A hire firm rents inspection equipment to sewer contractors. It needs a tethered camera crawler that drives along a sewer and films the wall, joints and side connections. Crews change every week. They drop the crawler, drag it over rubble and hose it down, and the firm's own bench has to turn it round between hires. The parts that suffer most must come off with hand tools.

The operator sits at the surface. From there he sets the lens on the pipe's centre line and watches the tether while reversing. The existing reel supplies 48 V DC and data through a 9.2 mm tether with an aramid braid, and its stop button cuts the supply. The crawler meets sewage, grit and standing water.

The maker is a small precision machine shop. One fitter builds each unit with hand tools and a bench press, and dedicated tooling may cost €8,000 in all.

| Target or limit | Value |
|---|---|
| Volume | 200 a year |
| Pipes | DN 500 to DN 1500; lens on centre from DN 500 to DN 700 |
| Access | 600 mm manhole |
| Size at its smallest, with tether strain relief | 800 × 400 × 270 mm |
| Mass without tether | 25 kg |
| Speed | 30 m/min |
| Steady pull on wet concrete | 100 N |
| Debris passing under the body | 35 mm high |
| Recovery by tether, along the pipe | 2,000 N |
| View | 95° off straight ahead, all round, never unwinding |
| Accessory carried with the camera | 1 kg |
| Water | IP68, 10 m |
| Cost to make, without reel and tether | €6,000 |

---

**Wheels that a hire bench can replace**

1. *Stock pneumatic tyres.* Four 2.50-4 tyres, 216 mm across, carry the crawler. Solid wheels of that size would need another mould out of the €8,000. The rims are split and held by four M4 screws, so a tube is changed without tyre levers.

2. *Six driven wheels, four of them on the ground.* With two axles only, a ridge would ground the hull. A 114 mm middle wheel hangs 22 mm below the hull's underside and drives over the ridge instead. A 134 mm solid tread sits inboard of each tyre. On a flat bed it touches down before the 114 mm rim does if a tyre goes flat. Its underside is 41 mm up, so 35 mm debris passes.

3. *Short wheelbase.* I take 21 kg, or 206 N. Turning on the spot at a friction of 0.6 needs 0.6 × 206 N × 127.5 mm = 15.8 N m. Over the 294 mm track that is 54 N a side, or 5.8 N m at the axles. A steady 100 N pull needs 5.4 N m a side. Each drive is rated at 8.5 N m, with 16 N m peak.

**One motor a side, one closed gear row**

4. *Gears, not chains or wheel motors.* Six wheel motors mean six wet cables, and chains stretch and need adjusting. One 48 V, 73 W gear motor per side lies lengthwise, because its 104 mm case does not fit across the 70 mm room. A stock bevel pair turns its drive outward, which is cheaper than a special right-angle gearbox. Nine module 1.5 spur gears per side run in a greased pocket. Three gears between neighbouring axles make all wheels turn the same way.

5. *Gear strength.* At peak the tooth force is 16 N m / 16.5 mm = 970 N. Bending is 970 / (10 × 1.5 × 0.33) = 196 MPa. Flank pressure governs, at 475 × √(970 × 1.95 / (10 × 31.5)) = 1,160 MPa, so the gears are case-hardened 16MnCr5. The C45 bevel pinion then carries 16 × 21 / 22 / 2 = 7.6 N m, which must be checked against its maker's rating.

6. *Axles for drops.* Three times the weight on one wheel is 620 N, acting 79 mm outside the outer bearing. On a 15 mm axle that gives 620 × 79 / 331 = 148 MPa. The hub's keyway sees about the same. The axles are 420 stainless, hardened under the seals.

7. *Hull milled from 6061.* A casting would spend tooling money and still need every seat machined, and a weldment would pull the bearing seats out of line. Stainless would threaten the 25 kg. One side cover fits either side.

**Lens on the centre line, still behind the guard**

8. *Scissor lift.* In DN 500 the tyres ride up the wall: 250 − √(250² − 168.5²) = 65 mm, less 6 mm at the tyre's shoulder, leaves 59 mm. The lens must then stand 191 mm above the tyres' contact level; in DN 700 it must stand 313 mm. Arms of 280 mm, swinging from 11° to 58°, give 170 to 354 mm. A single parallel arm of that length and swing would carry the camera 126 mm fore and aft, out past the guard. The scissor keeps it 8 mm behind the guard's front at every height.

9. *Screw in the platform.* A screw in the hull would need another sealed opening. The moving load is estimated at 6 kg with the accessory. Folded, it asks 59 N × cot 11° = 303 N, against 500 N rated. At 7 mm/s that is 3.5 W at the nut, or about 11 W through a Tr10 × 2 thread, from a 15 W motor. The thread locks itself, so no brake is needed. Two angular contact bearings take the thrust. The arms are loaded most when the 800 N peak stalls against the upper stop: 400 N × 119 mm bends each 5 mm stainless outer arm at mid-length, or about 97 MPa on 490 mm³. The 2 mm lid alone would give an accessory no hold, so four of the lid's M3 screws, 40 mm apart along the frame and 83 mm across it, give up their holes to it. Three times its weight, acting 100 mm up, pulls 29 × 100 / 40 = 73 N on two screws; each bears 2 kN.

10. *Roll, then tilt.* A pan axis across the pipe would run into its cable. An endless roll axis with a slip ring, plus 110° of tilt each way, reaches everything. The roll drive is rated at 0.55 N m. A 1.1 kg head 5 mm off balance needs 0.05 N m, and the rest is for seal drag. Three times the head's weight puts 32 N × 110.5 / 15.5 = 228 N on the front roll bearing. Tilt has 0.48 N m; 0.3 kg at 10 mm needs 0.03 N m. A stop pin protects the pod's wires.

11. *Bought cameras.* A zoom module, a rear-view camera and a capsule slip ring serve the cost aim. The rear camera looks 10° down at the tether.

**Water at 10 m**

12. *Two gas rooms.* The hull holds nitrogen at 0.8 bar; camera box and head share 0.3 bar. Pressure sensors show a leak. At 10 m the water's 1 bar exceeds both charges, so the seals must hold it out as well. Axles and roll shaft each have two 5 bar seals back to back. The hull's charge lifts the deck with 0.08 MPa × 22,400 mm² = 1.8 kN, or 100 N on each of 18 screws.

**A tether that is also the rescue rope**

13. *Load past the plug.* The braid is tied round a 6 mm pin, so the electrical plug takes no pull. At 2,000 N that pin bears 67 MPa on two 2.5 mm walls. With the braid spread over the 15 mm between them, it bends at 2,000 × 2.5 / 21.2 = 236 MPa. The 8 mm hinge pin bends at 1,000 × 9.6 / 50.3 = 191 MPa. The locking screw bears on about 18 mm² of the spigot, or 110 MPa. The upper two tail screws take about 0.9 kN each. Crews will also lift by the tether, so I take the same 2,000 N upward, on a crawler jammed in the manhole. It acts 19 mm outside the tail block on a spigot held over 26 mm, and presses at the mouth with 2,000 / 26 + 6 × 2,000 × 32 / 26² = 645 N on each millimetre. A 3 mm wall over the 14 mm bore would bend at 645 × 14 / 12 / 1.5 = 500 MPa, and 6061 yields at 276 MPa. The block therefore has 6 mm below the spigot and above its outer 20 mm, which bends at 125 MPa. Above the inner 6 mm it keeps 3 mm, to clear the tether socket; an upward haul presses down there. The spigot itself sees about 150 MPa, and the lower two tail screws 1.8 kN each.

14. *Leads.* A lead with a spare turn joins hull and camera box. Lift motor and rear camera have plugs with different pin counts, so they cannot be swapped.

**Making 200 a year**

- Hull, covers, nose, camera box and camera pod: milled 6061, with paired seats bored in one set-up where alignment matters.
- Hubs, rims and the head's fork and collar: turned 6061, then milled or drilled.
- Arms, side plates, hooks and lids: laser-cut sheet; only the rear cover is bent.
- Shafts: turned, with seats and seal lands ground.
- Gears: hobbed; the drive gears are hardened and ground.
- Treads: pressed in simple two-part moulds, the main dedicated tooling.
- Guard: bent 8 mm stainless 316 rod, welded to its plate.

**Assembly and service**

1. Fit idler pins, axles, gears and outer bearings, then close the side covers.
2. Lower the motors in on their bracket and dowel it, which fixes the bevel mesh. Add boards and deck.
3. Fit rails and scissor, then the platform with its screw drive.
4. Add nose and camera box, then the head.
5. Fit covers, tail and wheels. Charge both rooms and test under water.

Before either gas room is opened, let its nitrogen out at the fill valve. The camera head comes off with four screws and two plugs, a tyred wheel with four screws under its cap, and the tether with its thumb screw and plug. The hatch can be opened between the arms with the lift raised. Pull the tether plug first, so that the arms cannot close on a hand. The deck comes off only with the lift removed; I accept that for a low platform.

**Check against the brief**

| Target | Verdict |
|---|---|
| Lens on centre, DN 500 to DN 700 | Met: 170 to 354 mm against 191 to 313 |
| Picture up to DN 1500 | Light to be tested; lens below centre |
| 600 mm manhole | Section 357 × 237 mm passes on end; hanging angle to be tested |
| Size | Met: 684 × 357 × 237 mm |
| 25 kg | 21 kg estimated, perhaps 23; to be weighed |
| 30 m/min | Met with 48 V at the crawler: 0.85 rev/s × 679 mm = 34.6 m/min; the tether's voltage drop has to be worked out |
| 100 N pull | Drives give 157 N; grip of 0.49 to be tested |
| 35 mm debris | Met: 41 mm |
| 2,000 N recovery | To be tested: the braid's pin bends at 236 MPa in a level pull, so its certified yield must lie above that |
| View | Met: 110°, endless roll; the guard's rod can cross the picture straight down |
| 1 kg accessory | Met: the lift needs 303 N of its 500 N with it; four M3 holes in the platform frame hold it |
| IP68, 10 m | To be tested |
| Cost, tooling | Not costed; stock tyres, bevels, motors and cameras serve them, but parts, hours and moulds must be priced against €6,000 and €8,000 |

Weak spots:

- The lift thread lies in the open; only its nut has wipers. It needs a bellows, or a wear test in grit that shows it can do without.
- The folded camera box clears the deck by only 1.8 mm, and its flange passes 1 mm ahead of the deck's edge, so grit must be washed off.
- The guard stands at hull height and does not stop hanging roots; whether the head needs a hoop of its own is a question for the hire firm.
- The lowering rope goes on the hooks, but crews will still lift by the tether. The 2,000 N upward is my own figure, since the brief gives it only along the pipe, and the tail block bears it by sum alone. An upward haul must be tested first.
- Neither gas room has a relief valve; both need a regulator for filling. A failed regulator could burst them, so each room needs its own marked filling hose, not in the model yet, with a relief valve after the regulator that vents all the regulator lets through. It opens at 1 bar for the hull and at 0.5 bar for the camera. Both fill valves are the same part, so the hoses can be swapped; one valve must get another hose connection.
- Nothing here is rated for explosive gas. The sewer must be aired and tested before the supply goes on and watched with a gas monitor during the run; at its alarm the operator must cut the supply with the reel's stop button. The firm has yet to say whether its customers' sewers are zoned for such gas; if they are, the crawler needs an explosion-proof design.

Release waits until all open points above are settled, the tail block has been hauled upward, the accessory's holes have been loaded and the relief valves have been tried with the regulator wide open.

design.py (build123d, millimetres) builds the pieces and their assembly, and ends with product, the parts list, where each made piece names the folder of its shop programs. Its other words: bodies: what moves as one, the first standing still; joins: how the copies of a body hold; joints: a tree, each at 0 in the pose drawn; stops: copies that meet at the end of a range; loops: pins that close a linkage; couples: gears, screws, belts and cables; rolls: how it runs on the floor; cables: drawn only; order: each copy with the way it comes from, and how far; show: about six seconds of the product at work; along: threaded on before the wire is fixed; yearly: how many are made in a year; spec: the ratings, loads, sizes and flows of such a product; drives: what moves each axis; tools: tool points with their payload. Part 1 of 4:

FILE: design.py
"""Tethered sewer inspection crawler: six driven axles, a scissor lift and a roll-and-tilt camera.

x runs to the tail, z is up, the left side is -y. Sizes are millimetres and degrees.
"""
import functools
import math

from build123d import *


SIDES = (-1, 1)  # left, right
PITCH = {2: 0.4, 2.5: 0.45, 3: 0.5, 4: 0.7, 5: 0.8, 6: 1, 8: 1.25}  # ISO 261 coarse threads
CLEAR = {2: 2.4, 2.5: 2.9, 3: 3.4, 4: 4.5, 5: 5.5, 6: 6.6}  # ISO 273 clearance holes
SUNK_HEAD = 2.24  # ISO 10642 head diameter, in thread diameters
LEAD = 0.5  # lead-in of seats and shaft ends
TIGHT = 0.02  # interference of press fits
SLIDING = 0.01  # play of a bearing ring in an H7 seat
GASKET, GASKET_SET = 0.8, 0.65  # NBR sheet, free and squeezed
CORD, GROOVE_W, GROOVE_DEPTH = 2, 2.7, 1.55  # cover seals
FINE_CORD, FINE_GROOVE_W, FINE_GROOVE_DEPTH = 1.5, 2.1, 1.15  # camera seals
BEARINGS = {"6002": (15, 32, 9), "6902": (15, 28, 7), "708A": (8, 22, 7), "6800": (10, 19, 5)}

# Wheels
TYRE_D, TYRE_W, TYRE_Y, TREAD_BLOCKS = 216, 62, 147, 52
TYRE_SEAM_W, TYRE_SEAM_H = 1, 0.5  # the mould's seam round the crown
BEAD_D, BEAD_W = 100, 48  # rim seat of a 2.50-4 tyre
RIM_D, RIM_FLANGE, RIM_RING_D, RIM_DISH = 114, 3, 88, 13
BARREL_BORE, RIM_PILOT_D = 91, 95  # the inner rim, and where the outer one enters it
RIM_HALF = BEAD_W / 2 + RIM_FLANGE
CAP_D, CAP_T, SPOKES, SPOKE_TURN = 39, 7, 4, 22
CAP_RING_D, CAP_GROOVE_D, CAP_HOLE = 36, 36.6, 3  # its O-ring, and the hole for a hook
WINDOW_HEAD, WINDOW_TAIL = (28, 10), (92, 2.5)  # the round ends of a rim's window: angle from a spoke's root, radius
RIM_SCREW_R, WEB_Z0, WEB_Z1, RIM_LIP = 26, -3, 3, 15
VALVE_TURN, VALVE_R, VALVE_Z, VALVE_SLOT = 180 + SPOKE_TURN + WINDOW_HEAD[0], 34, 7.5, 8  # the valve stands in a window
HUB_D, HUB_FLANGE_D, HUB_FLANGE, HUB_W, HUB_Y, HUB_RECESS = 88, 94, 3, 32, 77, 12
HUB_SCREW_R, EXTENDER_D, PILOT_D, PLATE_T = 14, 40, 16, 8
EXTENDER_L = TYRE_Y + WEB_Z0 - HUB_Y - HUB_W
INNER_TREAD_D, INNER_RIBS, MIDDLE_TREAD_D, MIDDLE_RIBS = 134, 24, 114, 20
AXLE_Z = TYRE_D / 2

# Gear train, the same on both sides
MODULE, AXLE_TEETH, IDLER_TEETH, GEAR_W, BACKLASH = 1.5, 22, 21, 10, 0.12
AXLE_STEP, IDLER_STEP = MODULE * (AXLE_TEETH + IDLER_TEETH) / 2, MODULE * IDLER_TEETH
AXLE_PITCH = 2 * (AXLE_STEP + IDLER_STEP)
AXLES_X = (-AXLE_PITCH, 0, AXLE_PITCH)
INPUT_X, *IDLERS_X = (x + AXLE_STEP + k * IDLER_STEP for x in AXLES_X[:2] for k in range(3))
AXLE_D, IDLER_PIN_D, IDLER_BORE = 15, 8, 10  # the input shafts are as thick as the axles
WALL_Y, GEAR_HUB_D, GEAR_HUB_L, SHAFT_COLLAR, END_FLOAT = 46, 25, 16.5, 1, 0.1  # the wall is the gear pocket's floor
OUTER_BEARING_Y, BEVEL_Y = WALL_Y + GEAR_HUB_L + SHAFT_COLLAR, WALL_Y - BEARINGS["6902"][2] - GEAR_HUB_L
AXLE_Y0, AXLE_Y1, INPUT_Y0, INPUT_Y1 = 37, 111, BEVEL_Y - 3, OUTER_BEARING_Y + BEARINGS["6902"][2]
KEY_W, KEY_SEAT, KEY_WAY, GEAR_KEY_L, HUB_KEY_L = 5, 3, 2.3, 16, 20  # DIN 6885
GEAR_KEY_Y, HUB_KEY_Y, BEVEL_KEY_Y = WALL_Y + GEAR_HUB_L / 2, HUB_Y + HUB_W - HUB_KEY_L / 2, BEVEL_Y + GEAR_HUB_L / 2
PINION_TEETH, WHEEL_TEETH, BEVEL_FACE = 15, 30, 8
MOTOR_Y, MOTOR_X, BRACKET_T, BRACKET_WALL, MOTOR_WEB = 17, INPUT_X + 38, 5, 13.5, 3
PINION_SHOULDER = MOTOR_X - INPUT_X - BRACKET_WALL
DRIVE_MOTOR = dict(d=32, gear=38, length=104, shaft=8, reach=21, boss=19, circle=26, screw=3)
BRACKET_SCREWS, BRACKET_DOWELS_X, BRACKET_DOWEL_D, BRACKET_FOOT = [(x, s * 11) for x in (-103, -88) for s in SIDES], (-112, -78), 6, 61

# Hull, from the middle axle
HULL_L, HULL_W, HULL_TOP, HULL_BOTTOM = 320, 116, 31, -35
ROOM_X0, ROOM_X1, ROOM_W, ROOM_R, FLOOR = -148, 145, 70, 9, -25
ROOM_X, ROOM_L = (ROOM_X0 + ROOM_X1) / 2, ROOM_X1 - ROOM_X0
TRAIN_R, SEAL_LAND = 19.5, 2.6  # half height of the gear pocket; pocket to seal
COVER_L, COVER_T, BOSS_D, BOSS_H, INPUT_PAD_H = 314, 7, 42, 30.5, 16
SEAL_D, SEAL_W, SEAL_LIP, SEAL_LIP_D = 30, 7, 1.5, 25  # two seals lie back to back behind the lip of each boss
COVER_SCREWS = [((k - 3.5) * 42.5, z) for z in (26.5, -26.5) for k in range(8)]
JACK_HOLES = [(s * AXLE_PITCH, s * 26.5) for s in SIDES]  # two of its own screws lift a cover off
DECK_W, DECK_T, DECK_SPIGOT = 91, 3, 5
DECK_SCREWS = [(50 * k, s * 41.8) for k in range(-3, 3) for s in SIDES] + [(x, s * y) for x, y in ((-155, 18), (154, 18), (154, 34)) for s in SIDES]
HATCH_X, HATCH_L, HATCH_W, HATCH_T, PORT_L, PORT_W = -10, 44, 56, 3, 22, 34
HATCH_SCREWS = [(s * 17, y) for s in SIDES for y in (-22, 0, 22)]
DECK_GLAND_X = 27
BOARD_X, BOARD_L, BOARD_W, BOARD_T, STANDOFF, BOARD_GAP = 98, 80, 64, 1.6, 6, 25
BOARD_HOLES = [(a * 31, b * 20) for a in SIDES for b in SIDES]
COOLER_L, GAP_PAD, GAP_PAD_SET = 44, 2, 1.5  # a step in the floor takes the drive board's heat through a soft pad
RESISTOR_X, RESISTOR_W, RESISTOR_L, RESISTOR_LUG, RESISTOR_REACH = -133.5, 14, 27, 2, 25
RESISTOR_SCREWS = [(s * 9.9, s * 9.15) for s in SIDES]
DRIVE_PLUGS = {"supply": (-25.7, -5), "brake": (-26.2, 5), "left": (-34.3, -10), "right": (-34.3, 10), "control": (36.8, 0)}
CONTROL_PLUGS = {"camera": (-34, 0), "left": (-21, -20), "right": (-21, 20), "tether": (14, -8), "drive": (12, 27.5)}
PLUG_Y, PLUG_Z, PLUG_TILT, PLUG_SPLAY = -3, 20, 13, 22  # splayed, so that its lead passes the upright tether
SOCKET_THREAD, SOCKET_FLANGE_D, SPOT_FACE_D = 14, 19.6, 20  # M14 x 1, with an O-ring in the flange
SOCKET_FLATS, SOCKET_HEX_L, PLUG_END = 17, 17, 44  # the hexagon stands 6 clear of its slanting spot face all round, for the spanner
SOCKET_SHELL_D, SOCKET_BORE, SOCKET_SHELL_L, PLUG_GRIP = 14, 11, 8, 10
FILL_Y, FILL_Z = -27, 20
GUARD_D, GUARD_W, GUARD_X, GUARD_R, GUARD_PLATE_T, GUARD_SCREW_Y = 8, 80, -326, 16, 5, 29
PLATE_GAUGE = 5  # arms and hooks
HOOK_SCREWS = COVER_SCREWS[2:4]

# Tail, from the hull's rear face
TAIL_Z, TAIL_H, TAIL_W, TAIL_L, TAIL_FLANGE = -1, 20, 38, 40, 8
TAIL_FLANGE_W, TAIL_FLANGE_H, TAIL_SCREWS = 61, 40, [(s * 24.5, z) for z in (3, -23) for s in SIDES]  # the lower row takes an upward haul
SPIGOT_D, SPIGOT_L, LOCK_X, LOCK_Y = 14, 26, 28, -7
TAIL_HALF, TAIL_STEP = 13, 20  # half height round the spigot, for an upward haul; before the step the top stays low, clear of the tether socket
HINGE_X, TONGUE_W, HINGE_PIN_D = 59, 20, 8
SPIGOT_PLAY, TONGUE_PLAY, LOCK_NOTCH_D = 0.08, 0.4, 5.2
BARREL_W, BARREL_X0, BARREL_X1, SOCKET_DEPTH, PIGTAIL_X = 25, 24, 47, 13, 19.5
TETHER_D, SLEEVE_D, COIL_WIRE, COIL_D, COIL_PITCH, COIL_TURNS = 9.2, 15, 1.6, 17, 6.5, 15
TETHER_SEAL_D, TETHER_SEAL_L, ANCHOR_X, ANCHOR_D = 12, 8, 13.5, 6
SPLICE_X0, SPLICE_X1, SPLICE_W, SPLICE_H, SPLICE_LID_T = 7, 25, 15, 19.5, 2  # the room for the knot and the splices, open below
SPLICE_SCREWS = [(x, s * 5.5) for x in (2.5, 29.5) for s in SIDES]
PIGTAIL_D, GROMMET_HOLE = 7, 9
COIL_X = BARREL_X1 - SOCKET_DEPTH + COIL_WIRE / 2
COIL_SCREWS_X = [COIL_X + (k + 0.5) * COIL_PITCH for k in range(2)]

# Scissor lift
ARM_L, ARM_ANGLE, ARM_LOW, ARM_HIGH = 280, 38.5, 11, 58
ARM_END_R, ARM_MID_R = 9, 12.5
PIVOT_X, PIVOT_Z, PIN_D, BUSH_D, BUSH_OVER, SLOT_W = 143, AXLE_Z + 47, 8, 10, 0.06, 10.3
RAIL_Y, RAIL_T, ARM_GAP = 46, 3, 1.2
BUSH_L, BUSH_FLANGE = 5, 1  # the bush ends 0.6 short of its pin's head, more than the arms' sheet scatters
OUTER_Y = RAIL_Y - ARM_GAP - PLATE_GAUGE
INNER_Y = OUTER_Y - ARM_GAP - PLATE_GAUGE
SLIDER_X, SLIDER_LOW, SLIDER_HIGH = (PIVOT_X - ARM_L * math.cos(math.radians(a)) for a in (ARM_ANGLE, ARM_LOW, ARM_HIGH))
TOP_Z = PIVOT_Z + ARM_L * math.sin(math.radians(ARM_ANGLE))
OUTER_TIE, INNER_TIE = (24, 0), (58, -11)  # tie bars, along and across the arms from their fixed pivots
RAIL_X0, RAIL_X1, RAIL_H, RAIL_FOOT = -143, 153, 25, 15
RAIL_SCREWS_X, RAIL_SCREW_Y, RAIL_WINDOWS_X = (-127.5, -42.5, 42.5, 127.5), 53.5, (33, 74, 115)

# Platform, heights from the upper pins
FRAME_X0, FRAME_X1, FRAME_Z0, FRAME_Z1, FRAME_ROOF, LID_T = -175, 24, 10, 27, 17, 2
FRONT_WALL, FRONT_Z0 = 12, -11  # the frame's front reaches down behind the nose
SEAM_X, CREST_X, SLOPE, SLOPE_L, NOTCH_Z = -4, 26, 10, 105, 13
LID_SCREWS = [(x, s * y) for x, y in ((-166, 30), (-125, 41.5), (-110, 41.5), (-70, 41.5), (-58, 41.5), (-14, 32)) for s in SIDES]  # those at -110 and -70 give up their holes to an accessory
CREST_SCREWS = [(1, 0), (1, -32), (1, 32)]
SIDE_SCREWS = [(x, z) for x in (-170, -8) for z in (14, 22.5)]
SIDE_SMALL_SCREW, STOP_SCREWS = (-22.5, 14), [(-157, -8), (-157, 4)]
BLOCK_X, BLOCK_Y, BLOCK_L, BLOCK_H, BLOCK_SCREWS_Z = 84, 42.75, 12, 22, (-11, -18)  # cover blocks, along the slope
REAR_X, REAR_T, REAR_W, REAR_H, REAR_SCREW_Y, LENS_Y, LENS_Z = 98, 7, 64, 32, 24, -10, -9
SLOPE_SCREWS = [(x, s * y) for x, y in ((BLOCK_X, BLOCK_Y - 0.5), (REAR_X + REAR_T / 2, REAR_SCREW_Y)) for s in SIDES]
REAR_LEAD_HOLE = 12  # passes the M8 plug that is moulded on the camera's lead
REAR_CAMERA_SCREWS = [(LENS_Y + 15, LENS_Z + z) for z in (5, -8)]
THRUST_X, THRUST_L, THRUST_W, THRUST_WEB, SCREW_SEAL_W = 3, 22.5, 46, 2, 6
BELL_BORE, BELL_RING_D, MOTOR_PLATE_T, MOTOR_SPIGOT = 24, 25, 3, 4  # the motor plate is a bell that shuts the coupling in
THRUST_SCREWS, MOTOR_PLATE_SCREW_Y = [(x, s * 16) for x in (9, 18.5) for s in SIDES], 18.5
SCREW_D, SCREW_LEAD, SCREW_X0, SCREW_END_D, SCREW_END_L = 10, 2, -150, 6, 6.5
LOCK_NUT_D, LOCK_NUT_FLATS, LOCK_NUT_L, LOCK_THREAD, LOCK_PITCH = 16, 14, 6.5, 8, 1  # M8 x 1; it sets the thrust bearings
COUPLING_D, COUPLING_L, COUPLING_PLAY, CROSS_PIN_D, SHAFT_GAP = 12, 16, 0.5, 2, 1  # the gap keeps the screw's thrust off the gearhead
BAR_L, BAR_H, NUT_D, NUT_FLANGE, NUT_SCREW_Y, WIPER_T = 14, 20, 14, 4, 10.5, 2
LIFT_MOTOR = dict(d=24, gear=24, length=60, shaft=5, reach=13, boss=10, circle=18, screw=2.5)
BELL_X = THRUST_X + THRUST_L
SHOULDER_X = BELL_X - THRUST_WEB - 2 * BEARINGS["708A"][2]
LOCK_THREAD_X0, LOCK_THREAD_X1 = BELL_X - 1.5, BELL_X + LOCK_NUT_L + 0.5  # it starts under the rear bearing, so that the nut never runs onto its end
COUPLING_X, SCREW_X1 = LOCK_THREAD_X1 + COUPLING_PLAY, LOCK_THREAD_X1 + SCREW_END_L
COUPLING_DEPTH, CROSS_PIN_X = SCREW_X1 + COUPLING_PLAY - COUPLING_X, (COUPLING_X + SCREW_X1) / 2
BELL_L = SCREW_X1 + SHAFT_GAP + LIFT_MOTOR["reach"] - BELL_X

# Nose and camera box, from where they meet on the roll axis
ROLL_Z, ROLL_POSE = -38, -15
NOSE_L, NOSE_W, NOSE_Z0, NOSE_Z1, NOSE_EDGE = 36, 100, -40, FRAME_Z1 + LID_T - ROLL_Z, 10
NOSE_SCREWS, NOSE_DOWELS, NOSE_GRIP = [(s * y, z) for y, z in ((20, 51), (32, 34)) for s in SIDES], [(s * 41, 41) for s in SIDES], 22
ROLL_LAND_D, ROLL_SEAL_D, ROLL_SEAL_W = 20, 35, 6  # two pressure seals lie back to back in the nose
ROLL_SEAL_SEAT = 2 * ROLL_SEAL_W + LEAD
ROLL_SHOULDER = NOSE_L - ROLL_SEAL_SEAT - 1
BOX_SCREWS, BOX_DOWELS = [(s * 37, z) for s in SIDES for z in (16, -22)], [(s * 37, -3) for s in SIDES]
BOX_L, BOX_W, BOX_Z0, BOX_Z1, BOX_WALL, FLANGE_L, FLANGE_W, FLANGE_Z0 = 115, 64, -23, 26, 6.5, 14, 86, -32
BOX_ROOM_X0, BOX_ROOM_X1, LEDGE_Z, LEDGE_GAP, CEILING_Z = 16, 108, 15, (50, 94), 23
BOX_LID_T, BOX_LID_X0 = 3, 8.5  # the lid reaches into the flange, for a full land at its front
BOX_FRONT_SCREWS = [(12.6, y) for y in (-27.5, -3, 27.5)]  # the middle one stands aside from the gear room
BOX_LID_SCREWS = [(x, s * 29) for x in (45, 78, 110) for s in SIDES] + [(111.5, 0)] + BOX_FRONT_SCREWS  # all sunk, since the lid folds down close over the deck
CAMERA_BOARD_X, CAMERA_BOARD_L, CAMERA_BOARD_W = 72, 60, 50
CAMERA_BOARD_HOLES = [(a * 26, b * 21.7) for a in SIDES for b in SIDES]
CAMERA_PLUGS = {"hull": (25, 2), "lift": (14, -20), "rear camera": (15, 20), "pan": (-2, -20), "head 1": (-26.5, -9), "head 2": (-26.5, 8)}
BOX_SOCKETS, BOX_SOCKET_Z, BOX_VALVE = {"hull": (0, 12), "rear camera": (-18, 8), "lift": (18, 8)}, -7, (0, 14)  # y and thread of each
FINE_MODULE, FINE_W, FINE_BACKLASH, MOTOR_TEETH, ROLL_TEETH, TILT_TEETH, CHEEK_TEETH = 0.8, 4, 0.08, 17, 32, 30, 18
ROLL_HUB, ROLL_GRUB = 5.5, (11, 0, -3)
ROLL_STEP, ROLL_MOTOR_TURN = FINE_MODULE * (ROLL_TEETH + MOTOR_TEETH) / 2, 134
ROLL_MOTOR = (ROLL_STEP * math.sin(math.radians(ROLL_MOTOR_TURN)), ROLL_STEP * math.cos(math.radians(ROLL_MOTOR_TURN)))
GEAR_ROOM, GEAR_ROOM_D, PINION_ROOM_D, GEAR_ROOM_L, BOX_RING_D = (ROLL_MOTOR[0] / 3, ROLL_MOTOR[1] / 3), 30, 16, 12, 47
CAMERA_MOTOR = dict(d=16, gear=18, length=43, shaft=3, reach=10, boss=7, circle=12, screw=2)
SLIP_D, ROLL_BORE, ROTOR_RING_D = 12.5, 8, 5.5
# The nitrogen's way from box to pod: a hole in the box's wall, a cross hole through roll gear and shaft ahead of the slip ring's rotor, a hole into the gear cheek, and that cheek's trunnion
GAS_HOLE, BOX_GAS_Y, ROLL_GAS_Z, CHEEK_GAS_R = 2, -10, ROLL_GRUB[2], 10.5

# Camera head: z along the roll axis, x along the tilt axis, origin where they cross
HEAD_D, HEAD_BACK, HEAD_NOSE, HEAD_ROUND, COLLAR_T, COLLAR_GAP = 80, 70, 32, 26, 6, 2
TILT_X = FRAME_X0 - NOSE_L - COLLAR_GAP - COLLAR_T - HEAD_BACK
CHEEK_IN, CHEEK_FLAT, CHEEK_FLOOR, THROAT, CHEEK_END, CHEEK_R, CHEEK_COVER_W = 22, 32, 30, 36, 66, 14, 42
CHEEK_SCREWS = [(s * y, z) for y, z in ((12.5, 12), (17.3, -24), (14, -60)) for s in SIDES]
CHEEK_IDLERS_Z = [-FINE_MODULE * ((TILT_TEETH + CHEEK_TEETH) / 2 + k * CHEEK_TEETH) for k in range(2)]
TILT_MOTOR_Z = CHEEK_IDLERS_Z[1] - FINE_MODULE * (CHEEK_TEETH + MOTOR_TEETH) / 2
BARREL_ROOM, COLLAR_PILOT_D, COLLAR_SCREW_R, COLLAR_RING_D, ROLL_SEAT_D = (54, 26), 57, 35.3, 60, 18
BARREL_CORNER = 5.2  # leaves the room's end wall flat under the tilt motor's whole face
COLLAR_SCREWS = [(s * COLLAR_SCREW_R * math.sin(math.radians(15)), t * COLLAR_SCREW_R * math.cos(math.radians(15))) for s in SIDES for t in SIDES]  # reached from the front, beside the pod
HEAD_BOARD_L, HEAD_BOARD_W, HEAD_BOARD_Z, HEAD_BOARD_ROOM, HEAD_BOARD_HOLES = 30, 40, -57, 50, [(0, s * 16.5) for s in SIDES]
HEAD_PLUGS = {"slip ring 1": (11.5, -5.5), "slip ring 2": (11.5, 5.5), "pod": (-11.5, 5.5), "motor": (-11.5, -5.5)}
POD_R, POD_H, POD_FACE = 31, 43, 21
BEZEL_T, WINDOW_D, WINDOW_T, POD_BORE, LENS_HOLE = 3.5, 15, 2, 34, 13
LAMP_R, LAMPS, LAMP_WINDOW_D, LAMP_HOLE = 12.5, 6, 7, 5.6  # each LED has a window of its own
BEZEL_SCREWS = [(a * 17, b * 17.5) for a in SIDES for b in SIDES]
POD_LEDGE, POD_FLOOR, MODULE_W, MODULE_ROOM, MODULE_EAR, MODULE_SCREW_Y = 11, -25, 19, (26, 21), 6, 13.5
LAMP_BOARD_Z, LAMP_SCREW_R, LAMP_PADS_X = POD_FACE - 1.4 - BOARD_T, 14.5, -11.3
TILT_RANGE, TILT_STOP, STOP_PIN_R, TILT_GEAR_LEAD = 110, 112, 7.5, 0.8  # a pin in the tilt gear runs in an arc of the cheek cover
ROLL_TIGHT, ROLL_CLIP_Z = 0.04, NOSE_L + COLLAR_GAP + COLLAR_T + 2
NECK_RING_Z, NECK_RING_D = NOSE_L + COLLAR_GAP + 3, ROLL_SEAT_D - 2 * FINE_GROOVE_DEPTH  # an O-ring seals the roll shaft in the collar
TRUNNION_D, TRUNNION_SEAT, TRUNNION_X0, TRUNNION_BORE, TRUNNION_FLAT, TRUNNION_GRUB_X = 10, 8, MODULE_ROOM[0] / 2, 4, 3.5, 15.3
SEAT_RING_X, SEAT_RING_D, SEAT_GROOVE_W = 18, 6.4, 1.4  # seals the trunnion in the pod
TILT_SEAL_X, TILT_SEAL_D, TILT_SEAL_W, BACKUP_D, BACKUP_T = 22.6, 12.4, 1.9, 16, 0.5  # the ring stands in the cheek, and the trunnion turns in it
TILT_WIPER_D, TILT_WIPER_T, WIPER_RECESS_D, WIPER_RECESS = 24, 0.5, 24.4, 0.4  # each washer lies in a recess of the pod, with 0.26 of play left after powder coating
WIPER_X = POD_H / 2 - WIPER_RECESS

UP = (Align.CENTER, Align.CENTER, Align.MIN)
DOWN = (Align.CENTER, Align.CENTER, Align.MAX)
X, Y, Z = Vector(1, 0, 0), Vector(0, 1, 0), Vector(0, 0, 1)


# ---------------------------------------------------------------- features that many pieces share

def pose(point, z_dir, x_dir=None):
    return Plane(origin=point, z_dir=z_dir, **({"x_dir": x_dir} if x_dir else {})).location


def facing(normal, *points):
    """Places on a face, each with z along the face's outward normal."""
    return Locations(*[pose(p, normal) for p in points])


def ring_of(radius, count, start=0):
    return [(radius * math.cos(a), radius * math.sin(a)) for a in (math.radians(start + 360 * k / count) for k in range(count))]


def outline(*corners, plane=Plane.XY):
    """A face through corners (u, v), or (u, v, radius) where one is rounded."""
    face = Face(Wire.make_polygon([c[:2] for c in corners]))
    for u, v, radius in (c for c in corners if len(c) == 3):
        face = face.fillet_2d(radius, [face.vertices().sort_by_distance((u, v, 0))[0]])
    return plane * (face if face.normal_at().Z > 0 else -face)


def section(*corners):
    """Half section (r, z) of a turned piece."""
    return outline(*corners, plane=Plane.XZ)


def sink(d, depth):
    Cylinder(d / 2, depth, align=DOWN, mode=Mode.SUBTRACT)


def mouth(d, lead):
    Cone(d / 2, d / 2 + lead, lead, align=DOWN, mode=Mode.SUBTRACT)


def seat(d, depth, lead=LEAD):
    sink(d, depth)
    mouth(d, lead)


def bearing_seat(size, depth=None, lead=LEAD, play=-TIGHT):
    seat(BEARINGS[size][1] + play, depth or BEARINGS[size][2], lead)


def flatted(d, flat):
    """A round with one flat, so far from its middle toward +x."""
    with BuildSketch(mode=Mode.PRIVATE) as plan:
        Circle(d / 2)
        with Locations((flat + d / 2, 0)):
            Rectangle(d, d, mode=Mode.SUBTRACT)
    return plan.face()


def tapped(d, engaged):
    """A blind thread for a screw that enters so far, with the tap's and the drill's overrun."""
    sink(d, engaged + 1.5 * PITCH[d])
    sink(d - PITCH[d], engaged + 3.2 * PITCH[d])


def countersunk(d, through):
    sink(CLEAR[d], through)
    mouth(CLEAR[d], (SUNK_HEAD * d - CLEAR[d]) / 2)


def counterbored(d, through, depth):
    sink(CLEAR[d], through)
    sink(2 * d, depth)


def keyseat(width, length, depth):
    """A closed DIN 6885 keyway, lengthwise along the place's x."""
    with BuildSketch(mode=Mode.PRIVATE) as slot:
        SlotOverall(length, width)
    return Solid.extrude(slot.face(), (0, 0, -depth))


def band(length, height, radius, width):
    """The plan of a seal groove whose middle line is a rounded rectangle."""
    with BuildSketch(mode=Mode.PRIVATE) as plan:
        for grow, mode in ((width, Mode.ADD), (-width, Mode.SUBTRACT)):
            if 2 * radius < height:
                RectangleRounded(length + grow, height + grow, radius + grow / 2, mode=mode)
            else:
                SlotOverall(length + grow, height + grow, mode=mode)
    return plan.face()


def flank(module, teeth, backlash, steps=5):
    """(radius, half the tooth's angle) up one flank of a 20 degree involute tooth."""
    pitch, pressure = module * teeth / 2, math.radians(20)
    base, root, tip = pitch * math.cos(pressure), pitch - 1.25 * module, pitch + module
    half = (math.pi * module / 2 - backlash) / (2 * pitch) + math.tan(pressure) - pressure
    rolls = [math.sqrt((r / base) ** 2 - 1) for r in (max(base, root), tip)]
    points = [(base * math.hypot(1, t), half - t + math.atan(t)) for t in (rolls[0] + (rolls[1] - rolls[0]) * (k / steps) ** 0.7 for k in range(steps + 1))]
    return [(root, points[0][1])] + points if root < base else points


def gear_plan(module, teeth, backlash):
    """A spur gear's outline, with a tooth on +x."""
    side, edges = flank(module, teeth, backlash), []
    straight = side[0][1] == side[1][1]
    for k in range(teeth):
        spot = lambda r, a: Vector(r * math.cos(a + 2 * math.pi * k / teeth), r * math.sin(a + 2 * math.pi * k / teeth))
        for way in SIDES:
            points = [spot(r, way * a) for r, a in side]
            edges += [Edge.make_line(*points[:2]), Edge.make_spline(points[1:])] if straight else [Edge.make_spline(points)]
        (root, foot), (tip, land) = side[0], side[-1]
        edges.append(Edge.make_three_point_arc(spot(tip, -land), spot(tip, 0), spot(tip, land)))
        edges.append(Edge.make_three_point_arc(spot(root, foot), spot(root, math.pi / teeth), spot(root, 2 * math.pi / teeth - foot)))
    face = Face(Wire(edges))
    return face if face.normal_at().Z > 0 else -face


def meshing(turn, teeth, other_teeth, way):
    """The turn of a gear that lies toward way from one that is turned by turn."""
    return way + 180 + 180 / other_teeth + (way - turn) * teeth / other_teeth


# ---------------------------------------------------------------- bought parts

def socket(top, across, depth):
    return Pos(0, 0, top) * Solid.extrude(outline(*ring_of(across / math.sqrt(3), 6)), (0, 0, -depth))


@functools.cache
def make_cap_screw(d, length):
    head, key = {2: (3.8, 1.5), 2.5: (4.5, 2), 3: (5.5, 2.5), 4: (7, 3), 5: (8.5, 4), 6: (10, 5)}[d]
    with BuildPart() as screw:
        revolve(section((0, -length), (0.38 * d, -length), (d / 2, 0.12 * d - length), (d / 2, 0), (head / 2, 0), (head / 2, 0.9 * d), (head / 2 - 0.1 * d, d), (0, d)))
        add(socket(d, key, 0.55 * d), mode=Mode.SUBTRACT)
    return screw.part


@functools.cache
def make_sunk_screw(d, length):
    head = SUNK_HEAD * d
    with BuildPart() as screw:
        revolve(section((0, -length), (0.4 * d, -length), (d / 2, 0.1 * d - length), (d / 2, (d - head) / 2), (head / 2, 0), (0, 0)))
        add(socket(0, 0.65 * d, 0.44 * d), mode=Mode.SUBTRACT)
    return screw.part


@functools.cache
def make_button_screw(d, length):
    head, high = 1.9 * d, 0.55 * d
    with BuildPart() as screw:
        revolve(section((0, -length), (0.38 * d, -length), (d / 2, 0.12 * d - length), (d / 2, 0), (head / 2, 0), (head / 2, 0.15 * high), (0.38 * head, 0.75 * high, d / 2), (0.2 * head, high), (0, high)))
        add(socket(high, 0.6 * d, 0.4 * d), mode=Mode.SUBTRACT)
    return screw.part


@functools.cache
def make_set_screw(d, length):
    with BuildPart() as screw:
        revolve(section((0, -length), (0.38 * d, -length), (d / 2, 0.12 * d - length), (d / 2, 0), (0, 0)))
        add(socket(0, d / 2, 0.39 * length), mode=Mode.SUBTRACT)
    return screw.part


def make_shoulder_screw(shoulder, thread):
    r = PIN_D / 2 - 0.02
    with BuildPart() as screw:
        revolve(section((0, -thread), (2.4, -thread), (3, 0.6 - thread), (3, 0), (r, 0), (r, shoulder), (6.5, shoulder), (6.5, shoulder + 5), (6, shoulder + 5.5), (0, shoulder + 5.5)))
        add(socket(shoulder + 5.5, 4, 3.3), mode=Mode.SUBTRACT)
    return screw.part


def make_thin_nut():
    with BuildPart() as nut:
        extrude(outline(*ring_of(10 / math.sqrt(3), 6)), 3)
        revolve(section((3, 0), (5, 0), (5.8, 0.62), (5.8, 2.38), (5, 3), (3, 3)), mode=Mode.INTERSECT)
    return nut.part


def make_thumb_screw():
    with BuildPart() as screw:
        revolve(section((0, -25), (2, -25), (2.5, -24.5), (2.5, 0), (4, 0), (4, 1.5), (6, 1.5), (6, 5.5, 1), (0, 5.5)))
    return screw.part


@functools.cache
def make_dowel(d, length):
    end = d / 10
    with BuildPart() as pin:
        revolve(section((0, 0), (d / 2 - end, 0), (d / 2, end), (d / 2, length - end), (d / 2 - end, length), (0, length)))
    return pin.part


@functools.cache
def make_key(length):
    with BuildPart() as key:
        with BuildSketch():
            SlotOverall(length, KEY_W)
        extrude(amount=KEY_W)
        chamfer(key.faces().sort_by(Axis.Z)[0].edges() + key.faces().sort_by(Axis.Z)[-1].edges(), 0.3)
    return key.part


def make_pull_dowel():
    with BuildPart() as pin:
        add(make_dowel(BRACKET_DOWEL_D, 16))
        with Locations((0, 0, 16)):
            sink(4, 6)
    return pin.part


def make_spring_pin(d, length):
    r, bore = d / 2, 0.3 * d
    with BuildPart() as pin:
        revolve(section((bore, 0), (r - 0.15, 0), (r, 0.4), (r, length - 0.4), (r - 0.15, length), (bore, length)))
        Box(d, 0.3, length, align=(Align.MIN, Align.CENTER, Align.MIN), mode=Mode.SUBTRACT)
    return pin.part


def make_circlip(groove, width, lug, thick=1):
    with BuildPart() as ring:
        with BuildSketch():
            with Locations((0, 0.2 * width)):
                Circle(groove / 2 + 0.8 * width)
            with Locations((0, -0.3 * groove)):
                Rectangle(10, groove, align=(Align.CENTER, Align.MAX))
            Circle(groove / 2 + lug, mode=Mode.INTERSECT)
            Circle(groove / 2, mode=Mode.SUBTRACT)
            Rectangle(3.3, groove + lug, align=(Align.CENTER, Align.MAX), mode=Mode.SUBTRACT)
        extrude(amount=thick)
    return ring.part


def make_standoff(length):
    with BuildPart() as post:
        extrude(outline(*ring_of(5.5 / math.sqrt(3), 6)), length)
        Cylinder(1.5, 6, align=DOWN)
        with Locations((0, 0, length)):
            sink(3, 5)
    return post.part


def make_bearing(name):
    """Inner and outer ring of a sealed ball bearing; balls and seals go with the outer one."""
    bore, outside, width = BEARINGS[name]
    land, rim = bore / 2 + 0.16 * (outside - bore), outside / 2 - 0.16 * (outside - bore)
    with BuildPart() as inner:
        revolve(section((bore / 2, 0), (land, 0), (land, width), (bore / 2, width)))
    with BuildPart() as outer:
        revolve(section((land + 0.1, 0.3), (rim, 0.3), (rim, 0), (outside / 2, 0), (outside / 2, width), (rim, width), (rim, width - 0.3), (land + 0.1, width - 0.3)))
    return inner.part, outer.part


def make_flanged_bush():
    r, end = (BUSH_D + BUSH_OVER) / 2, BUSH_FLANGE - BUSH_L  # sold oversize, for a press fit
    with BuildPart() as bush:
        revolve(section((4.02, end), (4.6, end), (r, end + 0.8), (r, 0), (7.5, 0), (7.5, BUSH_FLANGE), (4.02, BUSH_FLANGE)))
    return bush.part


def make_tube(outside, bore, length):
    with BuildPart() as tube:
        Cylinder(outside / 2, length, align=UP)
        Hole(bore / 2)
    return tube.part


def make_grommet():
    """Its flange lies under z = 0, and its bead snaps over the splice lid."""
    bore, neck, t = PIGTAIL_D / 2, GROMMET_HOLE / 2, SPLICE_LID_T
    with BuildPart() as grommet:
        revolve(section((bore, -1.5), (neck + 1.5, -1.5, 1), (neck + 1.5, 0), (neck, 0), (neck, t), (neck + 0.6, t), (neck - 0.3, t + 1.5), (bore, t + 1.5)))
    return grommet.part


def make_shaft_seal(shaft, outside, w=SEAL_W):
    """A sprung lip and a dust lip, with the closed side on z = 0."""
    r, h = shaft / 2, (outside - shaft) / 2
    case = [(0.93, 0), (1, 0.1), (1, 0.9), (0.93, 1), (0.76, 1), (0.72, 0.95), (0.72, 0.28)]
    lips = [(0.3, 0.28), (0.25, 0.42), (0.4, 0.66), (0.3, 0.95), (0.23, 0.95), (0, 0.72), (0.205, 0.28), (0, 0.1), (0, 0.04), (0.22, 0)]
    with BuildPart() as seal:
        revolve(section(*[(r + a * h, b * w) for a, b in case], *[(r + a * w, b * w) for a, b in lips]))
    return seal.part


def make_o_ring(bore, cord):
    with BuildPart() as ring:
        Torus((bore + cord) / 2, cord / 2)
    return ring.part


def make_cover_ring(length, height, radius):
    """An O-ring as it lies in a cover's groove."""
    path = band(length - 1, height - 1, radius - 0.5, 1).outer_wire()
    with BuildPart() as ring:
        with BuildSketch(Plane(path @ 0, z_dir=path % 0)):
            Circle(CORD / 2)
        sweep(path=path)
    return ring.part


def make_gear_motor(d, gear, length, shaft, reach, boss, circle, screw):
    """Case and output shaft of a planetary gear motor with its encoder; the front face is z = 0."""
    with BuildPart() as case:
        r, back = d / 2, 0.09 * length - length
        revolve(section((0, -length), (0.9 * r, -length), (0.9 * r, back), (r - 0.2, back), (r - 0.2, -gear), (r, -gear), (r, -0.3), (r - 0.3, 0), (boss / 2, 0), (boss / 2, 1.5), (shaft / 2 + 0.03, 1.5), (shaft / 2 + 0.03, -8), (0, -8)))
        with PolarLocations(circle / 2, 4, 45):
            sink(screw, 2.4 * screw)
    with BuildPart() as output:
        revolve(section((0, -7.9), (shaft / 2, -7.9), (shaft / 2, reach - 0.3), (shaft / 2 - 0.3, reach), (0, reach)))
        with Locations((0, shaft - 0.5, 3)):
            Box(shaft, shaft, reach, align=UP, mode=Mode.SUBTRACT)
    return case.part, output.part


def bevel_teeth(teeth, mate):
    """A straight bevel gear's toothed cone: apex at the origin, a tooth on +x."""
    cone = math.atan2(teeth, mate)
    reach, virtual = MODULE * teeth / 2 / math.sin(cone), teeth / math.cos(cone)
    near = 1 - BEVEL_FACE / reach
    place = lambda r: (r * math.cos(cone), reach / math.cos(cone) - r * math.sin(cone))  # on the back cone
    side = [(*place(r), a / math.cos(cone)) for r, a in flank(MODULE, virtual, BACKLASH, 3)]
    rays = [(r / z, 2 * math.pi * k / teeth + way * a) for k in range(teeth) for way in SIDES for r, z, a in side[::-way]]
    (root_r, root_z, _), (tip_r, tip_z, _) = side[0], side[-1]
    ends = [Wire.make_polygon([(z * slope * math.cos(a), z * slope * math.sin(a), z) for slope, a in rays]) for z in (near * tip_z - 1, root_z + 1)]
    over_r, over_z = 2 * tip_r - root_r, 2 * tip_z - root_z
    with BuildPart(mode=Mode.PRIVATE) as gear:
        add(Solid.make_loft(ends, ruled=True))
        foot_r, foot_z = root_r - 0.2 * (tip_r - root_r), root_z - 0.2 * (tip_z - root_z)
        revolve(section((0, near * foot_z), (near * foot_r, near * foot_z), (near * over_r, near * over_z), (over_r, over_z), (foot_r, foot_z), (0, foot_z)), mode=Mode.INTERSECT)
    return gear.part


def make_bevel_pinion():
    with BuildPart() as pinion:
        add(bevel_teeth(PINION_TEETH, WHEEL_TEETH))
        bore, _, wide = BEARINGS["6902"]
        seat_r, end = (bore + TIGHT / 2) / 2, PINION_SHOULDER + wide  # a k5 seat
        revolve(section((0, 22.5), (9.2, 22.5), (9.2, PINION_SHOULDER), (seat_r, PINION_SHOULDER), (seat_r, end - LEAD), (seat_r - LEAD, end), (0, end)))
        with BuildSketch():
            Circle(DRIVE_MOTOR["shaft"] / 2)
            with Locations((0, DRIVE_MOTOR["shaft"] - 0.5)):
                Rectangle(DRIVE_MOTOR["shaft"], DRIVE_MOTOR["shaft"], mode=Mode.SUBTRACT)
        extrude(amount=end, mode=Mode.SUBTRACT)
    return pinion.part


def make_bevel_wheel():
    front, back = BEVEL_Y - MOTOR_Y, BEVEL_Y + GEAR_HUB_L - MOTOR_Y
    with BuildPart() as wheel:
        add(bevel_teeth(WHEEL_TEETH, PINION_TEETH))
        revolve(section((0, front), (12, front), (12, 12), (20.5, 12), (20.5, 15), (12, 15), (12, back - 1), (10.7, back - 1), (10.7, back), (0, back)))
        Cylinder(AXLE_D / 2, back, align=UP, mode=Mode.SUBTRACT)
        Box(AXLE_D / 2 + KEY_WAY, KEY_W, back, align=(Align.MIN, Align.CENTER, Align.MIN), mode=Mode.SUBTRACT)
    return wheel.part


def make_tyre():
    r, w, step = TYRE_D / 2, TYRE_W / 2, 360 / TREAD_BLOCKS
    with BuildPart() as tyre:
        with BuildSketch(Plane.XZ):
            with BuildLine():
                for s in SIDES:
                    Polyline((BEAD_D / 2, 0), (BEAD_D / 2, s * BEAD_W / 2), (RIM_D / 2 + 0.5, s * BEAD_W / 2))
                    ThreePointArc((RIM_D / 2 + 0.5, s * BEAD_W / 2), (78, s * w), (r - 13, s * (w - 3.5)))
                    ThreePointArc((r - 13, s * (w - 3.5)), (r - 6, s * 21.5), (r - 1.8, s * 14))
                ThreePointArc((r - 1.8, -14), (r - TYRE_SEAM_H, 0), (r - 1.8, 14))
            make_face()
            with Locations((r - TYRE_SEAM_H, 0)):
                Rectangle(2 * TYRE_SEAM_H, TYRE_SEAM_W)
            with Locations((80, -w), (80, w)):
                Rectangle(1.5, 1.4)  # kerb rib
            with Locations((r - 1.8, -14), (r - 1.8, 14)):
                Rectangle(6, 2.5, mode=Mode.SUBTRACT)
            with Locations((78, 0)):
                RectangleRounded(44, 48, 20, mode=Mode.SUBTRACT)
            with Locations((BEAD_D / 2, 0)):
                Rectangle(20, 22, mode=Mode.SUBTRACT)  # open between the beads
        revolve(axis=Axis.Z)
        crown = section((r + 1, -13), (r - 4.3, -13), (r - 3, 0), (r - 4.3, 13), (r + 1, 13))
        shoulders = [section((r + 1, s * 15), (r - 4.8, s * 15), (r - 11, s * 23.5), (r - 21, s * (w - 1.5)), (r - 21, s * (w + 1)), (r + 1, s * (w + 1))) for s in SIDES]
        grooves = [Rot(0, 0, turn) * Solid.extrude(Pos(0, -1.7, 0) * cut, (0, 3.4, 0)) for turn, cut in ((0, crown), (step / 2, shoulders[0]), (step / 2, shoulders[1]))]
        with PolarLocations(0, TREAD_BLOCKS):
            add(grooves, mode=Mode.SUBTRACT)
    return tyre.part


def make_inner_tube():
    with BuildPart() as tube:
        with facing(X, (VALVE_R - 3.5, 0, VALVE_Z)):
            Cylinder(3.5, 21, align=UP)
        with Locations((VALVE_R, 0, VALVE_Z)):
            Cylinder(3.2, 19, align=UP)  # bent valve and its cap
        for grow, mode in ((0, Mode.ADD), (-3, Mode.SUBTRACT)):
            with BuildSketch(Plane.XZ):
                with Locations((78, 0)):
                    RectangleRounded(44 + grow, 48 + grow, 20 + grow / 2)
                with Locations((BEAD_D / 2 + 10, 0)):
                    Rectangle(20 + grow, 22 + grow)  # down to the rim, between the beads
            revolve(axis=Axis.Z, mode=mode)
    return tube.part


def make_gland(thread, across, high, cable):
    with BuildPart() as gland:
        extrude(outline(*ring_of(across / math.sqrt(3), 6)), 0.18 * high)
        revolve(section((0, -6), (thread / 2, -6), (thread / 2, 0.35 * high), (across / 2, 0.35 * high), (across / 2, high, 0.2 * high), (0, high)))
        Hole(cable / 2)
    return gland.part


def make_box_socket(d):
    """IEC 61076-2 panel socket, M12 or M8; its sealing washer lies on z = 0."""
    with BuildPart() as shell:
        revolve(section((0, -7), (d / 2, -7), (d / 2, 0), (d / 2 + 2, 0), (d / 2 + 2, 1), (d / 2, 1), (d / 2, 4 + 0.75 * d), (d / 2 - 1.2, 4 + 0.75 * d), (d / 2 - 1.2, 5), (0, 5)))
        extrude(Pos(0, 0, 1) * outline(*ring_of((d + 4) / math.sqrt(3), 6)), 3)
    return shell.part


def box_plug_end(d):
    return 11 + 2.75 * d


def make_box_plug(d):
    """The moulded plug of a lead, with its coupling nut; z = 0 is the socket's."""
    r, mouth_z, end = d / 2, 4 + 0.75 * d, box_plug_end(d)
    with BuildPart() as plug:
        revolve(section((0, 5), (r - 1.3, 5), (r - 1.3, mouth_z), (r, mouth_z), (r, 5), (r + 1.3, 5), (r + 1.3, mouth_z + 4), (r, mouth_z + 4), (r, mouth_z + 5), (r + 1, mouth_z + 5), (r + 1, end - d), (r - 1.5, end),
                        (d / 4 + 0.1, end), (d / 4 + 0.1, end - d), (0, end - d)))
    return plug.part


def make_brake_resistor():
    """Aluminium-housed; it lies along y."""
    with BuildPart() as resistor:
        Box(RESISTOR_W, RESISTOR_L, RESISTOR_W, align=UP)
        with Locations(*RESISTOR_SCREWS):
            Box(7, 8.7, RESISTOR_LUG, align=UP)
            Hole(1.6)
        with facing(Y, (0, 0, RESISTOR_W / 2)):
            Cylinder(1.5, 2 * RESISTOR_REACH)
    return resistor.part


def make_gap_pad():
    """As it is squeezed."""
    with BuildPart() as pad:
        Box(COOLER_L, BOARD_W, GAP_PAD_SET, align=UP)
    return pad.part


def make_tether_socket():
    """Its round flange seals on z = 0; the long hexagon above it takes the spanner."""
    r, groove, flange = SOCKET_THREAD / 2, SOCKET_THREAD / 2 + FINE_GROOVE_W, SOCKET_FLANGE_D / 2
    with BuildPart() as shell:
        extrude(outline(*ring_of(SOCKET_FLATS / math.sqrt(3), 6)), SOCKET_HEX_L)
        revolve(section((0, 2), (flange - 0.1, 2), (flange - 0.1, SOCKET_HEX_L - 0.8), (SOCKET_FLATS / 2 - 0.2, SOCKET_HEX_L), (0, SOCKET_HEX_L)), mode=Mode.INTERSECT)
        revolve(section((0, -10), (r, -10), (r, FINE_GROOVE_DEPTH), (groove, FINE_GROOVE_DEPTH), (groove, 0), (flange, 0), (flange, 2), (0, 2)))
        with Locations((0, 0, SOCKET_HEX_L)):
            Cylinder(SOCKET_SHELL_D / 2, SOCKET_SHELL_L, align=UP)
            Cylinder(SOCKET_BORE / 2, SOCKET_SHELL_L, align=UP, mode=Mode.SUBTRACT)
        with Locations((0, SOCKET_BORE / 2 - 0.5, SOCKET_HEX_L)):
            Box(2, 2, SOCKET_SHELL_L, align=UP)  # indexing tab
    return shell.part


def make_tether_plug():
    """Insert, locking sleeve and body; z = 0 is the socket's."""
    insert, shell, cable = SOCKET_BORE / 2 - 0.1, SOCKET_SHELL_D / 2, PIGTAIL_D / 2 + 0.1
    front, mouth_z, grip = SOCKET_HEX_L, SOCKET_HEX_L + SOCKET_SHELL_L, PLUG_END - PLUG_GRIP
    with BuildPart() as plug:
        revolve(section((0, front), (insert, front), (insert, mouth_z), (shell, mouth_z), (shell, front + 1), (8.5, front + 1), (8.5, mouth_z + 1.5), (8, mouth_z + 2),
                        (8, PLUG_END - 3), (6.5, PLUG_END), (cable, PLUG_END), (cable, grip), (0, grip)))
        with Locations((0, SOCKET_BORE / 2 - 0.5, front)):
            Box(2.2, 2.2, SOCKET_SHELL_L, align=UP, mode=Mode.SUBTRACT)
        with facing(-X, (-8, 0, mouth_z + 5)):
            sink(3, 0.6)  # the grub screw that holds its insert
            add(socket(0, 1.5, 2), mode=Mode.SUBTRACT)
    return plug.part


def make_fill_valve():
    with BuildPart() as valve:
        extrude(outline(*ring_of(7, 6)), 4)
        revolve(section((0, -8), (4, -8), (4, 4), (6, 4), (6, 15, 1.5), (0, 15)))
    return valve.part


def make_lead_screw():
    """Tr10 x 2, thread drawn plain; z = 0 is the shoulder of its machined end, with a ground land for the seal before it. Bearing seat, lock nut's thread and drive end follow."""
    tip, step, end = (x - SHOULDER_X for x in (SCREW_X0, LOCK_THREAD_X1, SCREW_X1))
    r, drive = BEARINGS["708A"][0] / 2, SCREW_END_D / 2
    with BuildPart() as screw:
        revolve(section((0, tip), (4, tip), (SCREW_D / 2, tip + 1), (SCREW_D / 2, -0.8), (SCREW_D / 2 - 0.2, 0), (r, 0), (r, step - LEAD), (r - LEAD, step), (drive, step), (drive, end - LEAD), (drive - LEAD, end), (0, end)))
        with facing(Y, (0, drive, CROSS_PIN_X - SHOULDER_X)):
            sink(CROSS_PIN_D, SCREW_END_D)
    return screw.part


def make_lock_nut():
    """Its nose on z = 0 bears on an inner ring only; its own grub screw locks it, through a brass pad."""
    r, bore = LOCK_NUT_D / 2, LOCK_THREAD / 2
    with BuildPart() as nut:
        revolve(section((bore, 0), (bore + 2, 0), (bore + 2, 0.5), (r, 1), (r, LOCK_NUT_L - 0.3), (r - 0.3, LOCK_NUT_L), (bore, LOCK_NUT_L)))
        Box(LOCK_NUT_FLATS, LOCK_NUT_D + 1, LOCK_NUT_L, align=UP, mode=Mode.INTERSECT)
        with facing(-Y, (0, -r, (LOCK_NUT_L + 1) / 2)):
            sink(3, 0.4)
            add(socket(0, 1.5, 2), mode=Mode.SUBTRACT)
    return nut.part


def make_lead_nut():
    """One wiper sits in its flange, the other in the cross bar behind it."""
    with BuildPart() as nut:
        Box(28, 18, NUT_FLANGE, align=DOWN)
        Cylinder(NUT_D / 2 - 0.03, BAR_L - WIPER_T, align=UP)
        Hole(SCREW_D / 2 + 0.05)
        with facing(-Z, (0, 0, -NUT_FLANGE)):
            sink(NUT_D, WIPER_T)
        with Locations(*[(s * NUT_SCREW_Y, 0) for s in SIDES]):
            sink(CLEAR[3], NUT_FLANGE)
    return nut.part

def make_slip_ring():
    """Stator and rotor of a capsule slip ring; they meet at z = 0."""
    with BuildPart() as stator:
        revolve(section((0, -18), (SLIP_D / 2, -18), (SLIP_D / 2, 0), (2.55, 0), (2.55, -14), (0, -14)))
    with BuildPart() as rotor:
        revolve(section((0, -13.9), (2.5, -13.9), (2.5, 0.5), (ROLL_BORE / 2 - 0.3, 0.5), (ROLL_BORE / 2 - 0.3, 3), (ROTOR_RING_D / 2, 3), (ROTOR_RING_D / 2, 3 + FINE_GROOVE_W),
                        (ROLL_BORE / 2 - 0.3, 3 + FINE_GROOVE_W), (ROLL_BORE / 2 - 0.3, 7), (0, 7)))
    return stator.part, rotor.part


def make_zoom_module():
    """Its ears lie on z = 0; its lens barrel ends inside the bezel, out of the lamps' light."""
    with BuildPart() as module:
        with BuildSketch(Plane.XY.offset(2)):
            RectangleRounded(MODULE_W, MODULE_W, 4)
        extrude(amount=-35)
        with BuildSketch():
            SlotCenterToCenter(2 * MODULE_SCREW_Y - 1, MODULE_EAR, rotation=90)
            with GridLocations(0, 2 * MODULE_SCREW_Y, 1, 2):
                Circle(CLEAR[2] / 2, mode=Mode.SUBTRACT)
        extrude(amount=2)
        Cylinder(LENS_HOLE / 2 - 0.3, POD_FACE + BEZEL_T - WINDOW_T - POD_LEDGE - 0.3, align=UP)
    return module.part


def make_rear_camera():
    """Case and lens of a sealed camera with its own lamps; x is up, the back is z = 0."""
    with BuildPart() as case:
        with BuildSketch():
            with Locations((-1, -4)):
                RectangleRounded(23, 29, 3)
        extrude(amount=2)
        extrude(outline((-10, -10, 9.9), (10, -10, 3), (10, 10, 3), (-10, 10, 9.9)), 9)
        with Locations((0, 0, 9)):
            sink(16, 2)
        with Locations(*[(z - LENS_Z, LENS_Y - y, 2) for y, z in REAR_CAMERA_SCREWS]):
            countersunk(2, 2)
    with BuildPart() as lens:
        with Locations((0, 0, 7)):
            Cylinder(8, 1.8, align=UP)
    return case.part, lens.part


def make_disc(d, thick):
    with BuildPart() as disc:
        Cylinder(d / 2, thick, align=UP)
    return disc.part


# ---------------------------------------------------------------- hull

DECK_RING = (ROOM_L + 2 * SEAL_LAND, ROOM_W + 2 * SEAL_LAND, ROOM_R + SEAL_LAND)
COVER_RING = (2 * (AXLE_PITCH + TRAIN_R + SEAL_LAND), 2 * (TRAIN_R + SEAL_LAND), TRAIN_R + SEAL_LAND)
PLUG_WAY = X.rotate(Axis.Y, -PLUG_TILT).rotate(Axis.Z, PLUG_SPLAY)
PLUG_SEAT = Vector(HULL_L / 2, PLUG_Y, PLUG_Z) - PLUG_WAY * 4.8


def make_hull():
    with BuildPart() as hull:
        with BuildSketch(Plane.XY.offset(HULL_BOTTOM)):
            RectangleRounded(HULL_L, HULL_W, 3)
        extrude(amount=HULL_TOP - HULL_BOTTOM)
        chamfer(hull.edges().group_by(Axis.Z)[0], 2)
        for x0, x1, floor in ((ROOM_X0, ROOM_X1, FLOOR + STANDOFF - GAP_PAD_SET), (ROOM_X0, BOARD_X - COOLER_L / 2, FLOOR), (BOARD_X + COOLER_L / 2, ROOM_X1, FLOOR)):
            with BuildSketch(Plane.XY.offset(floor)):
                with Locations(((x0 + x1) / 2, 0)):
                    RectangleRounded(x1 - x0, ROOM_W, ROOM_R)
            extrude(amount=HULL_TOP - floor, mode=Mode.SUBTRACT)
        extrude(Pos(ROOM_X, 0, HULL_TOP) * band(*DECK_RING, GROOVE_W), GROOVE_DEPTH, dir=-Z, mode=Mode.SUBTRACT)
        with Locations(*[(x, y, HULL_TOP) for x, y in DECK_SCREWS]):
            tapped(3, 5)
        with Locations(*[(x, s * RAIL_SCREW_Y, HULL_TOP) for x in RAIL_SCREWS_X for s in SIDES]):
            tapped(4, 7)
        with Locations(*[(x, y, FLOOR) for x, y in BRACKET_SCREWS]):
            tapped(4, 5)
        with Locations(*[(x, 0, FLOOR) for x in BRACKET_DOWELS_X]):
            seat(BRACKET_DOWEL_D + SLIDING, 7, 0.3)
        with Locations(*[(BOARD_X + x, y, FLOOR) for x, y in BOARD_HOLES], *[(RESISTOR_X + x, y, FLOOR) for x, y in RESISTOR_SCREWS]):
            tapped(3, 6)
        for s in SIDES:
            with BuildSketch(Plane((0, s * WALL_Y, 0), X, Y * s)):
                SlotCenterToCenter(2 * AXLE_PITCH, 2 * TRAIN_R)
            extrude(amount=HULL_W / 2 - WALL_Y, mode=Mode.SUBTRACT)
            with facing(Y * s, *[(x, s * WALL_Y, 0) for x in AXLES_X]):
                bearing_seat("6002", play=SLIDING)
                sink(27, WALL_Y - ROOM_W / 2 + 3)
            with facing(Y * s, (INPUT_X, s * WALL_Y, 0)):
                bearing_seat("6902", play=SLIDING)
                sink(25.5, WALL_Y - ROOM_W / 2)
            with facing(Y * s, *[(x, s * WALL_Y, 0) for x in IDLERS_X]):
                seat(IDLER_PIN_D - TIGHT, 8, 0.3)
            with facing(Y * s, *[(x, s * HULL_W / 2, z) for x, z in COVER_SCREWS]):
                tapped(4, 9)
        with facing(-X, *[(-HULL_L / 2, s * GUARD_SCREW_Y, 0) for s in SIDES]):
            tapped(4, 7)
        with facing(X, *[(HULL_L / 2, y, TAIL_Z + z) for y, z in TAIL_SCREWS]):
            tapped(5, 8)
        with facing(X, (HULL_L / 2, FILL_Y, FILL_Z)):
            sink(8, 19)  # M8 x 1 for the fill valve
        with facing(PLUG_WAY, PLUG_SEAT):
            Cylinder(SPOT_FACE_D / 2, 10, align=UP, mode=Mode.SUBTRACT)
            sink(SOCKET_THREAD, 16)
    return hull.part


def make_side_cover():
    """z = 0 is the sealing face; turned over, it serves either side."""
    with BuildPart() as cover:
        with BuildSketch():
            RectangleRounded(COVER_L, 2 * HULL_TOP, 6)
        extrude(amount=COVER_T)
        with BuildSketch():
            with Locations(*[(x, 0) for x in AXLES_X]):
                Circle(BOSS_D / 2)
        extrude(amount=BOSS_H)
        extrude(arm_plan((AXLES_X[0], 0, BOSS_D / 2), (INPUT_X, 0, 17.5)), INPUT_PAD_H, dir=Z)  # pad over the input bearing
        extrude(band(*COVER_RING, GROOVE_W), GROOVE_DEPTH, dir=Z, mode=Mode.SUBTRACT)
        before = OUTER_BEARING_Y + END_FLOAT - HULL_W / 2
        with facing(-Z, *[(x, 0, 0) for x in AXLES_X]):
            bearing_seat("6002", before + BEARINGS["6002"][2], play=SLIDING)
            sink(SEAL_D, BOSS_H - SEAL_LIP)
            sink(SEAL_LIP_D, BOSS_H)
        with facing(-Z, *[(x, 0, before + BEARINGS["6002"][2]) for x in AXLES_X]):
            mouth(SEAL_D, 0.3)
        with facing(-Z, (INPUT_X, 0, 0)):
            bearing_seat("6902", before + BEARINGS["6902"][2], play=SLIDING)
            sink(24, INPUT_PAD_H - 2.5)
        with facing(-Z, *[(x, 0, 0) for x in IDLERS_X]):
            seat(IDLER_PIN_D + 0.05, 4.5, 0.3)
        with Locations(*[(x, y, COVER_T) for x, y in COVER_SCREWS]):
            sink(CLEAR[4], COVER_T)
        with Locations(*[(x, y, COVER_T) for x, y in JACK_HOLES]):
            sink(4, COVER_T)
    return cover.part


def make_deck():
    with BuildPart() as deck:
        with BuildSketch():
            RectangleRounded(HULL_L, DECK_W, 3)
        extrude(amount=DECK_T)
        with BuildSketch():
            with Locations((ROOM_X, 0)):
                RectangleRounded(ROOM_L - 0.4, ROOM_W - 0.4, ROOM_R)
        extrude(amount=-DECK_SPIGOT)
        with BuildSketch(Plane.XY.offset(DECK_T)):
            with Locations((HATCH_X, 0)):
                RectangleRounded(PORT_L, PORT_W, 6)
        extrude(amount=-DECK_T - DECK_SPIGOT, mode=Mode.SUBTRACT)
        with Locations(*[(x, y, DECK_T) for x, y in DECK_SCREWS]):
            countersunk(3, DECK_T)
        with Locations(*[(HATCH_X + x, y, DECK_T) for x, y in HATCH_SCREWS]):
            tapped(3, 4.4)
        with Locations((DECK_GLAND_X, 0, DECK_T)):
            sink(12, DECK_T + DECK_SPIGOT)  # M12 x 1.5 for the gland
    return deck.part


def make_hatch():
    with BuildPart() as hatch:
        with BuildSketch():
            RectangleRounded(HATCH_L, HATCH_W, 3)
        extrude(amount=HATCH_T)
        with Locations(*[(x, y, HATCH_T) for x, y in HATCH_SCREWS]):
            countersunk(3, HATCH_T)
    return hatch.part


def make_hatch_gasket():
    with BuildPart() as gasket:
        with BuildSketch():
            RectangleRounded(HATCH_L, HATCH_W, 3)
            RectangleRounded(PORT_L, PORT_W, 6, mode=Mode.SUBTRACT)
            with Locations(*HATCH_SCREWS):
                Circle(CLEAR[3] / 2, mode=Mode.SUBTRACT)
        extrude(amount=GASKET)
    return gasket.part
